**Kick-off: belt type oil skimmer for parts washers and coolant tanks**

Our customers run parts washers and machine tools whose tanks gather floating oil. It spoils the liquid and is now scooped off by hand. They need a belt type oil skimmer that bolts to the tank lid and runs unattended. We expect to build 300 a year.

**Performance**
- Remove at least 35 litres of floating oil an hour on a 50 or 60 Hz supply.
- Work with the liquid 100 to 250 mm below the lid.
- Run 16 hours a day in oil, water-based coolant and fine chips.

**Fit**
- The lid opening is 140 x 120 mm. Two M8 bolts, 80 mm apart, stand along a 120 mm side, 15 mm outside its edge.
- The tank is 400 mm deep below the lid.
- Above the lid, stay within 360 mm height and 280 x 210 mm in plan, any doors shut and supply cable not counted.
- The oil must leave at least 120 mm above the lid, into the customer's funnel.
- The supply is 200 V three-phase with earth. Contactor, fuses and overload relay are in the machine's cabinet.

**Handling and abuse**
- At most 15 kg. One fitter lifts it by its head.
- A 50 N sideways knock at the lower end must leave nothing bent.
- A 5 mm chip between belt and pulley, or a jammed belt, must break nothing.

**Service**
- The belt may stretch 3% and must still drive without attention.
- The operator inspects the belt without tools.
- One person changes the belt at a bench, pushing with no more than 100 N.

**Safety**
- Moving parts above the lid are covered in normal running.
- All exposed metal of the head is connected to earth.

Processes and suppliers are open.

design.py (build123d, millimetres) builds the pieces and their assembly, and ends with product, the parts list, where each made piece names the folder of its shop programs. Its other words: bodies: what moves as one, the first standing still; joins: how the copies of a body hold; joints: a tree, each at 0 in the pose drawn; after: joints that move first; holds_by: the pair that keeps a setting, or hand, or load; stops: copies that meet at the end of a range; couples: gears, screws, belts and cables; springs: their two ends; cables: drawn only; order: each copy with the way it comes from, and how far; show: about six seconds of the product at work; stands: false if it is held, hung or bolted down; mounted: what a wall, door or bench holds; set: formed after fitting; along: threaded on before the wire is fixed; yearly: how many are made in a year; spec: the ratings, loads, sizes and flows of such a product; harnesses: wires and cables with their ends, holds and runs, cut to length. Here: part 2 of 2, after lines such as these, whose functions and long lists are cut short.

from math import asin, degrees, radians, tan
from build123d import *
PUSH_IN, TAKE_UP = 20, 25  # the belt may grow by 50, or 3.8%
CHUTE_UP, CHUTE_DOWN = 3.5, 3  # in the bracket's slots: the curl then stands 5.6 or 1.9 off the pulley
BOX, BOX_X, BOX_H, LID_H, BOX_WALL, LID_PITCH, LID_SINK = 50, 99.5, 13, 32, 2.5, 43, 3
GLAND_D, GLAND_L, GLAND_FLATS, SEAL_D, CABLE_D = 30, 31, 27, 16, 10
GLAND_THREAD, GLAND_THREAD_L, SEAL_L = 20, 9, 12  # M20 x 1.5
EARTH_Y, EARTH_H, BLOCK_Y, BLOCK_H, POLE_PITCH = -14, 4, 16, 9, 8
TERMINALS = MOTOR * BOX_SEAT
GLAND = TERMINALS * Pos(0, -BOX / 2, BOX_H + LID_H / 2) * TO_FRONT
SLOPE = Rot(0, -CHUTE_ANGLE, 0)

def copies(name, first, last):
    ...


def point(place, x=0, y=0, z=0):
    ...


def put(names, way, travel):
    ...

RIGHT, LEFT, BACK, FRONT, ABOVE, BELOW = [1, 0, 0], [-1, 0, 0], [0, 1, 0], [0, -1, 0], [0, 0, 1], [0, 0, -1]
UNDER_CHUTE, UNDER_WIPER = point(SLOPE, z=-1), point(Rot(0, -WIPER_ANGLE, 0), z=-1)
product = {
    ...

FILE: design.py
    "harnesses": [{
        # The cable runs on to the fuses, contactor and overload relay in the cabinet of the tank's machine; here it ends at the gland
        "name": "Supply", "after": "Gland-1",
        "ends": {
            "mains": {"by": "open", "at": point(GLAND, z=GLAND_L), "out": BACK},
            "strip": {"by": "strip", "at": point(GLAND, z=-GLAND_THREAD_L), "along": BACK},
            "motor": {"on": "Terminal block-1", "by": "ferrule", "at": point(TERMINALS, 0, BLOCK_Y, BOX_WALL + BLOCK_H),
                      "out": ABOVE, "row": RIGHT, "pitch": POLE_PITCH},
            "earth": {"on": "Earth screw-1", "by": "ring M4", "at": point(TERMINALS, 0, EARTH_Y, EARTH_H), "out": BACK, "row": ABOVE}},
        "holds": {"gland": {"by": "Gland seal-1", "at": point(GLAND, z=GLAND_L - SEAL_L / 2 - 1), "along": BACK}},
        "runs": [["mains", 7, "gland", 33, "strip"], ["strip", 85, "motor"], ["strip", 100, "earth"]],
        "cables": [{"kind": "4x0.75 oil-resistant 600 V cable", "d": CABLE_D, "from": "mains", "to": "strip", "cores": [
            ["L1", "1", "1", "red", 0.14], ["L2", "2", "2", "white", 0.14], ["L3", "3", "3", "black", 0.14], ["PE", "4", "4", "green-yellow", 0]]}],
        "wires": [["L1", "strip.1", "motor.1", "0.75 mm2 red", 0.14], ["L2", "strip.2", "motor.2", "0.75 mm2 white", 0.14],
                  ["L3", "strip.3", "motor.3", "0.75 mm2 black", 0.14], ["PE", "strip.4", "earth.1", "0.75 mm2 green-yellow"]],
    }],
    "order": [
        {"put": ["Motor plate-1"]}, put("Rib-1", BACK, 30), put("Guide-1", BACK, 30), put("Lug-1", BACK, 30),
        put("Liner-1", LEFT, 20), put("Liner-2", RIGHT, 20),  # after reaming and coating
        {"group": "gearmotor", "steps": [  # it is delivered whole, and its lid is taken off for wiring
            {"put": ["Gearmotor-1", "Output shaft-1", "Gearbox cap-1", "Terminal box-1", "Terminal block-1"]}, put(copies("Tie screw", 1, 4), RIGHT, 40)]},
        put("@gearmotor", FRONT, 100), put(copies("Bonding washer", 1, 4), FRONT, 90), put(copies("Flange screw", 1, 4), FRONT, 90),
        put("Key-1", ABOVE, 80), put("Drive pulley-1", BACK, 70), put("Set screw-1", ABOVE, 70), put("Set screw-2", RIGHT, 30),
        {"group": "tensioner", "steps": [
            {"put": ["Fork-1"]}, put("Rod-1", LEFT, 20), put("Bush-1", BACK, 20), put("Bush-2", FRONT, 20),
            put("Lower pulley-1", RIGHT, 60), put("Axle-1", BACK, 130), put("Set screw-3", ABOVE, 30),
            put("Collar-1", LEFT, 200), put("Collar screw-1", BACK, 20), put("Spring-1", LEFT, 190)]},
        put("@tensioner", RIGHT, 140), put("Stop screw-1", ABOVE, 110), put("Stop nut-1", BELOW, 70),
        put("Belt-1", BACK, 110),  # with the rod pushed in and parked
        {"group": "chute", "steps": [{"put": ["Chute bracket-1"]}, put("Wiper-1", UNDER_WIPER, 30), put("Chute-1", UNDER_CHUTE, 30),
                                      put("Chute guard-1", point(SLOPE, z=1), 20)]},
        {"group": "cover", "steps": [
            {"put": ["Cover-1"]}, put(copies("Door stop", 1, 2), FRONT, 140), put("Door stop-3", FRONT, 30),
            put("Runner-1", ABOVE, 20), put("Runner-2", BELOW, 20),
            put("Cover top-1", LEFT, 30), put("Direction plate-1", ABOVE, 10), put(copies("Plate rivet", 1, 2), ABOVE, 10),
            put("Door-1", BACK, 20), put(["Fixed leaf-1", "Door leaf-1"], BACK, 20), put(["Fixed leaf-2", "Door leaf-2"], BACK, 20),
            put(copies("Hinge rivet", 1, 8), BACK, 20),
            put(["Latch body-1", "Latch knob-1"], BACK, 30), put("Latch nut-1", FRONT, 140), put("Latch cam-1", FRONT, 30), put("Truss screw-2", FRONT, 140),
            {"put": ["@chute"], "path": [point(SLOPE, x=-60), [20, 0, 0], [0, -120, 0]]},
            {"put": ["Nut bar-1"], "path": [[-80, 0, 0], [0, 0, -30], [0, -120, 0]]},             put(copies("Bonding washer", 6, 7), ABOVE, 20), put(copies("Chute screw", 1, 2), ABOVE, 20)]},
        put("@cover", LEFT, 330), put("Bonding washer-5", LEFT, 20), put("Truss screw-1", LEFT, 20),
        put("Lock washer-1", ABOVE, 70), put("Earth screw-1", ABOVE, 70),
        # The cable is drawn through gland and lid first; its cores are connected with the lid held off
        {"group": "lid", "steps": [{"put": ["Terminal lid-1"]}, put(["Gland-1", "Gland seal-1"], FRONT, 30)]},
        put("@lid", ABOVE, 60), put(copies("Lid screw", 1, 4), ABOVE, 60),
    ],
    "show": [
        {"move": {"latch": 90}, "seconds": 0.4}, {"move": {"door": 120}, "seconds": 0.8},
        {"move": {"tension": -PUSH_IN, "squeeze": -CHUTE_UP}, "seconds": 0.5}, {"move": {"tension": 0, "squeeze": 0}, "seconds": 0.3},
        {"move": {"door": 0}, "seconds": 0.8}, {"move": {"latch": 0}, "seconds": 0.4},
        {"move": {"drive": 540}, "seconds": 3, "steady": True},
    ],
    "stands": False, "mounted": ["Motor plate-1"],  # two M8 bolts, which belong to the tank, hold the foot
    "spec": {
        "volts": 200, "watts": 15, "size": [655, None, None], "grams": 12000,
        "mates": [["Motor plate-1", "holes 80"], ["Drive pulley-1", "keyed hub 15"], ["Output shaft-1", "keyed shaft 15"]],
        "work": [{"drive": "drive", "by": "motor", "out": "idler", "travel": 415, "newtons": 1000, "rated": 4000}],  # the belt slips at about 1 N m on the idler
        "loads": [{"joint": "drive", "newton_metres": 4}],
    },
}
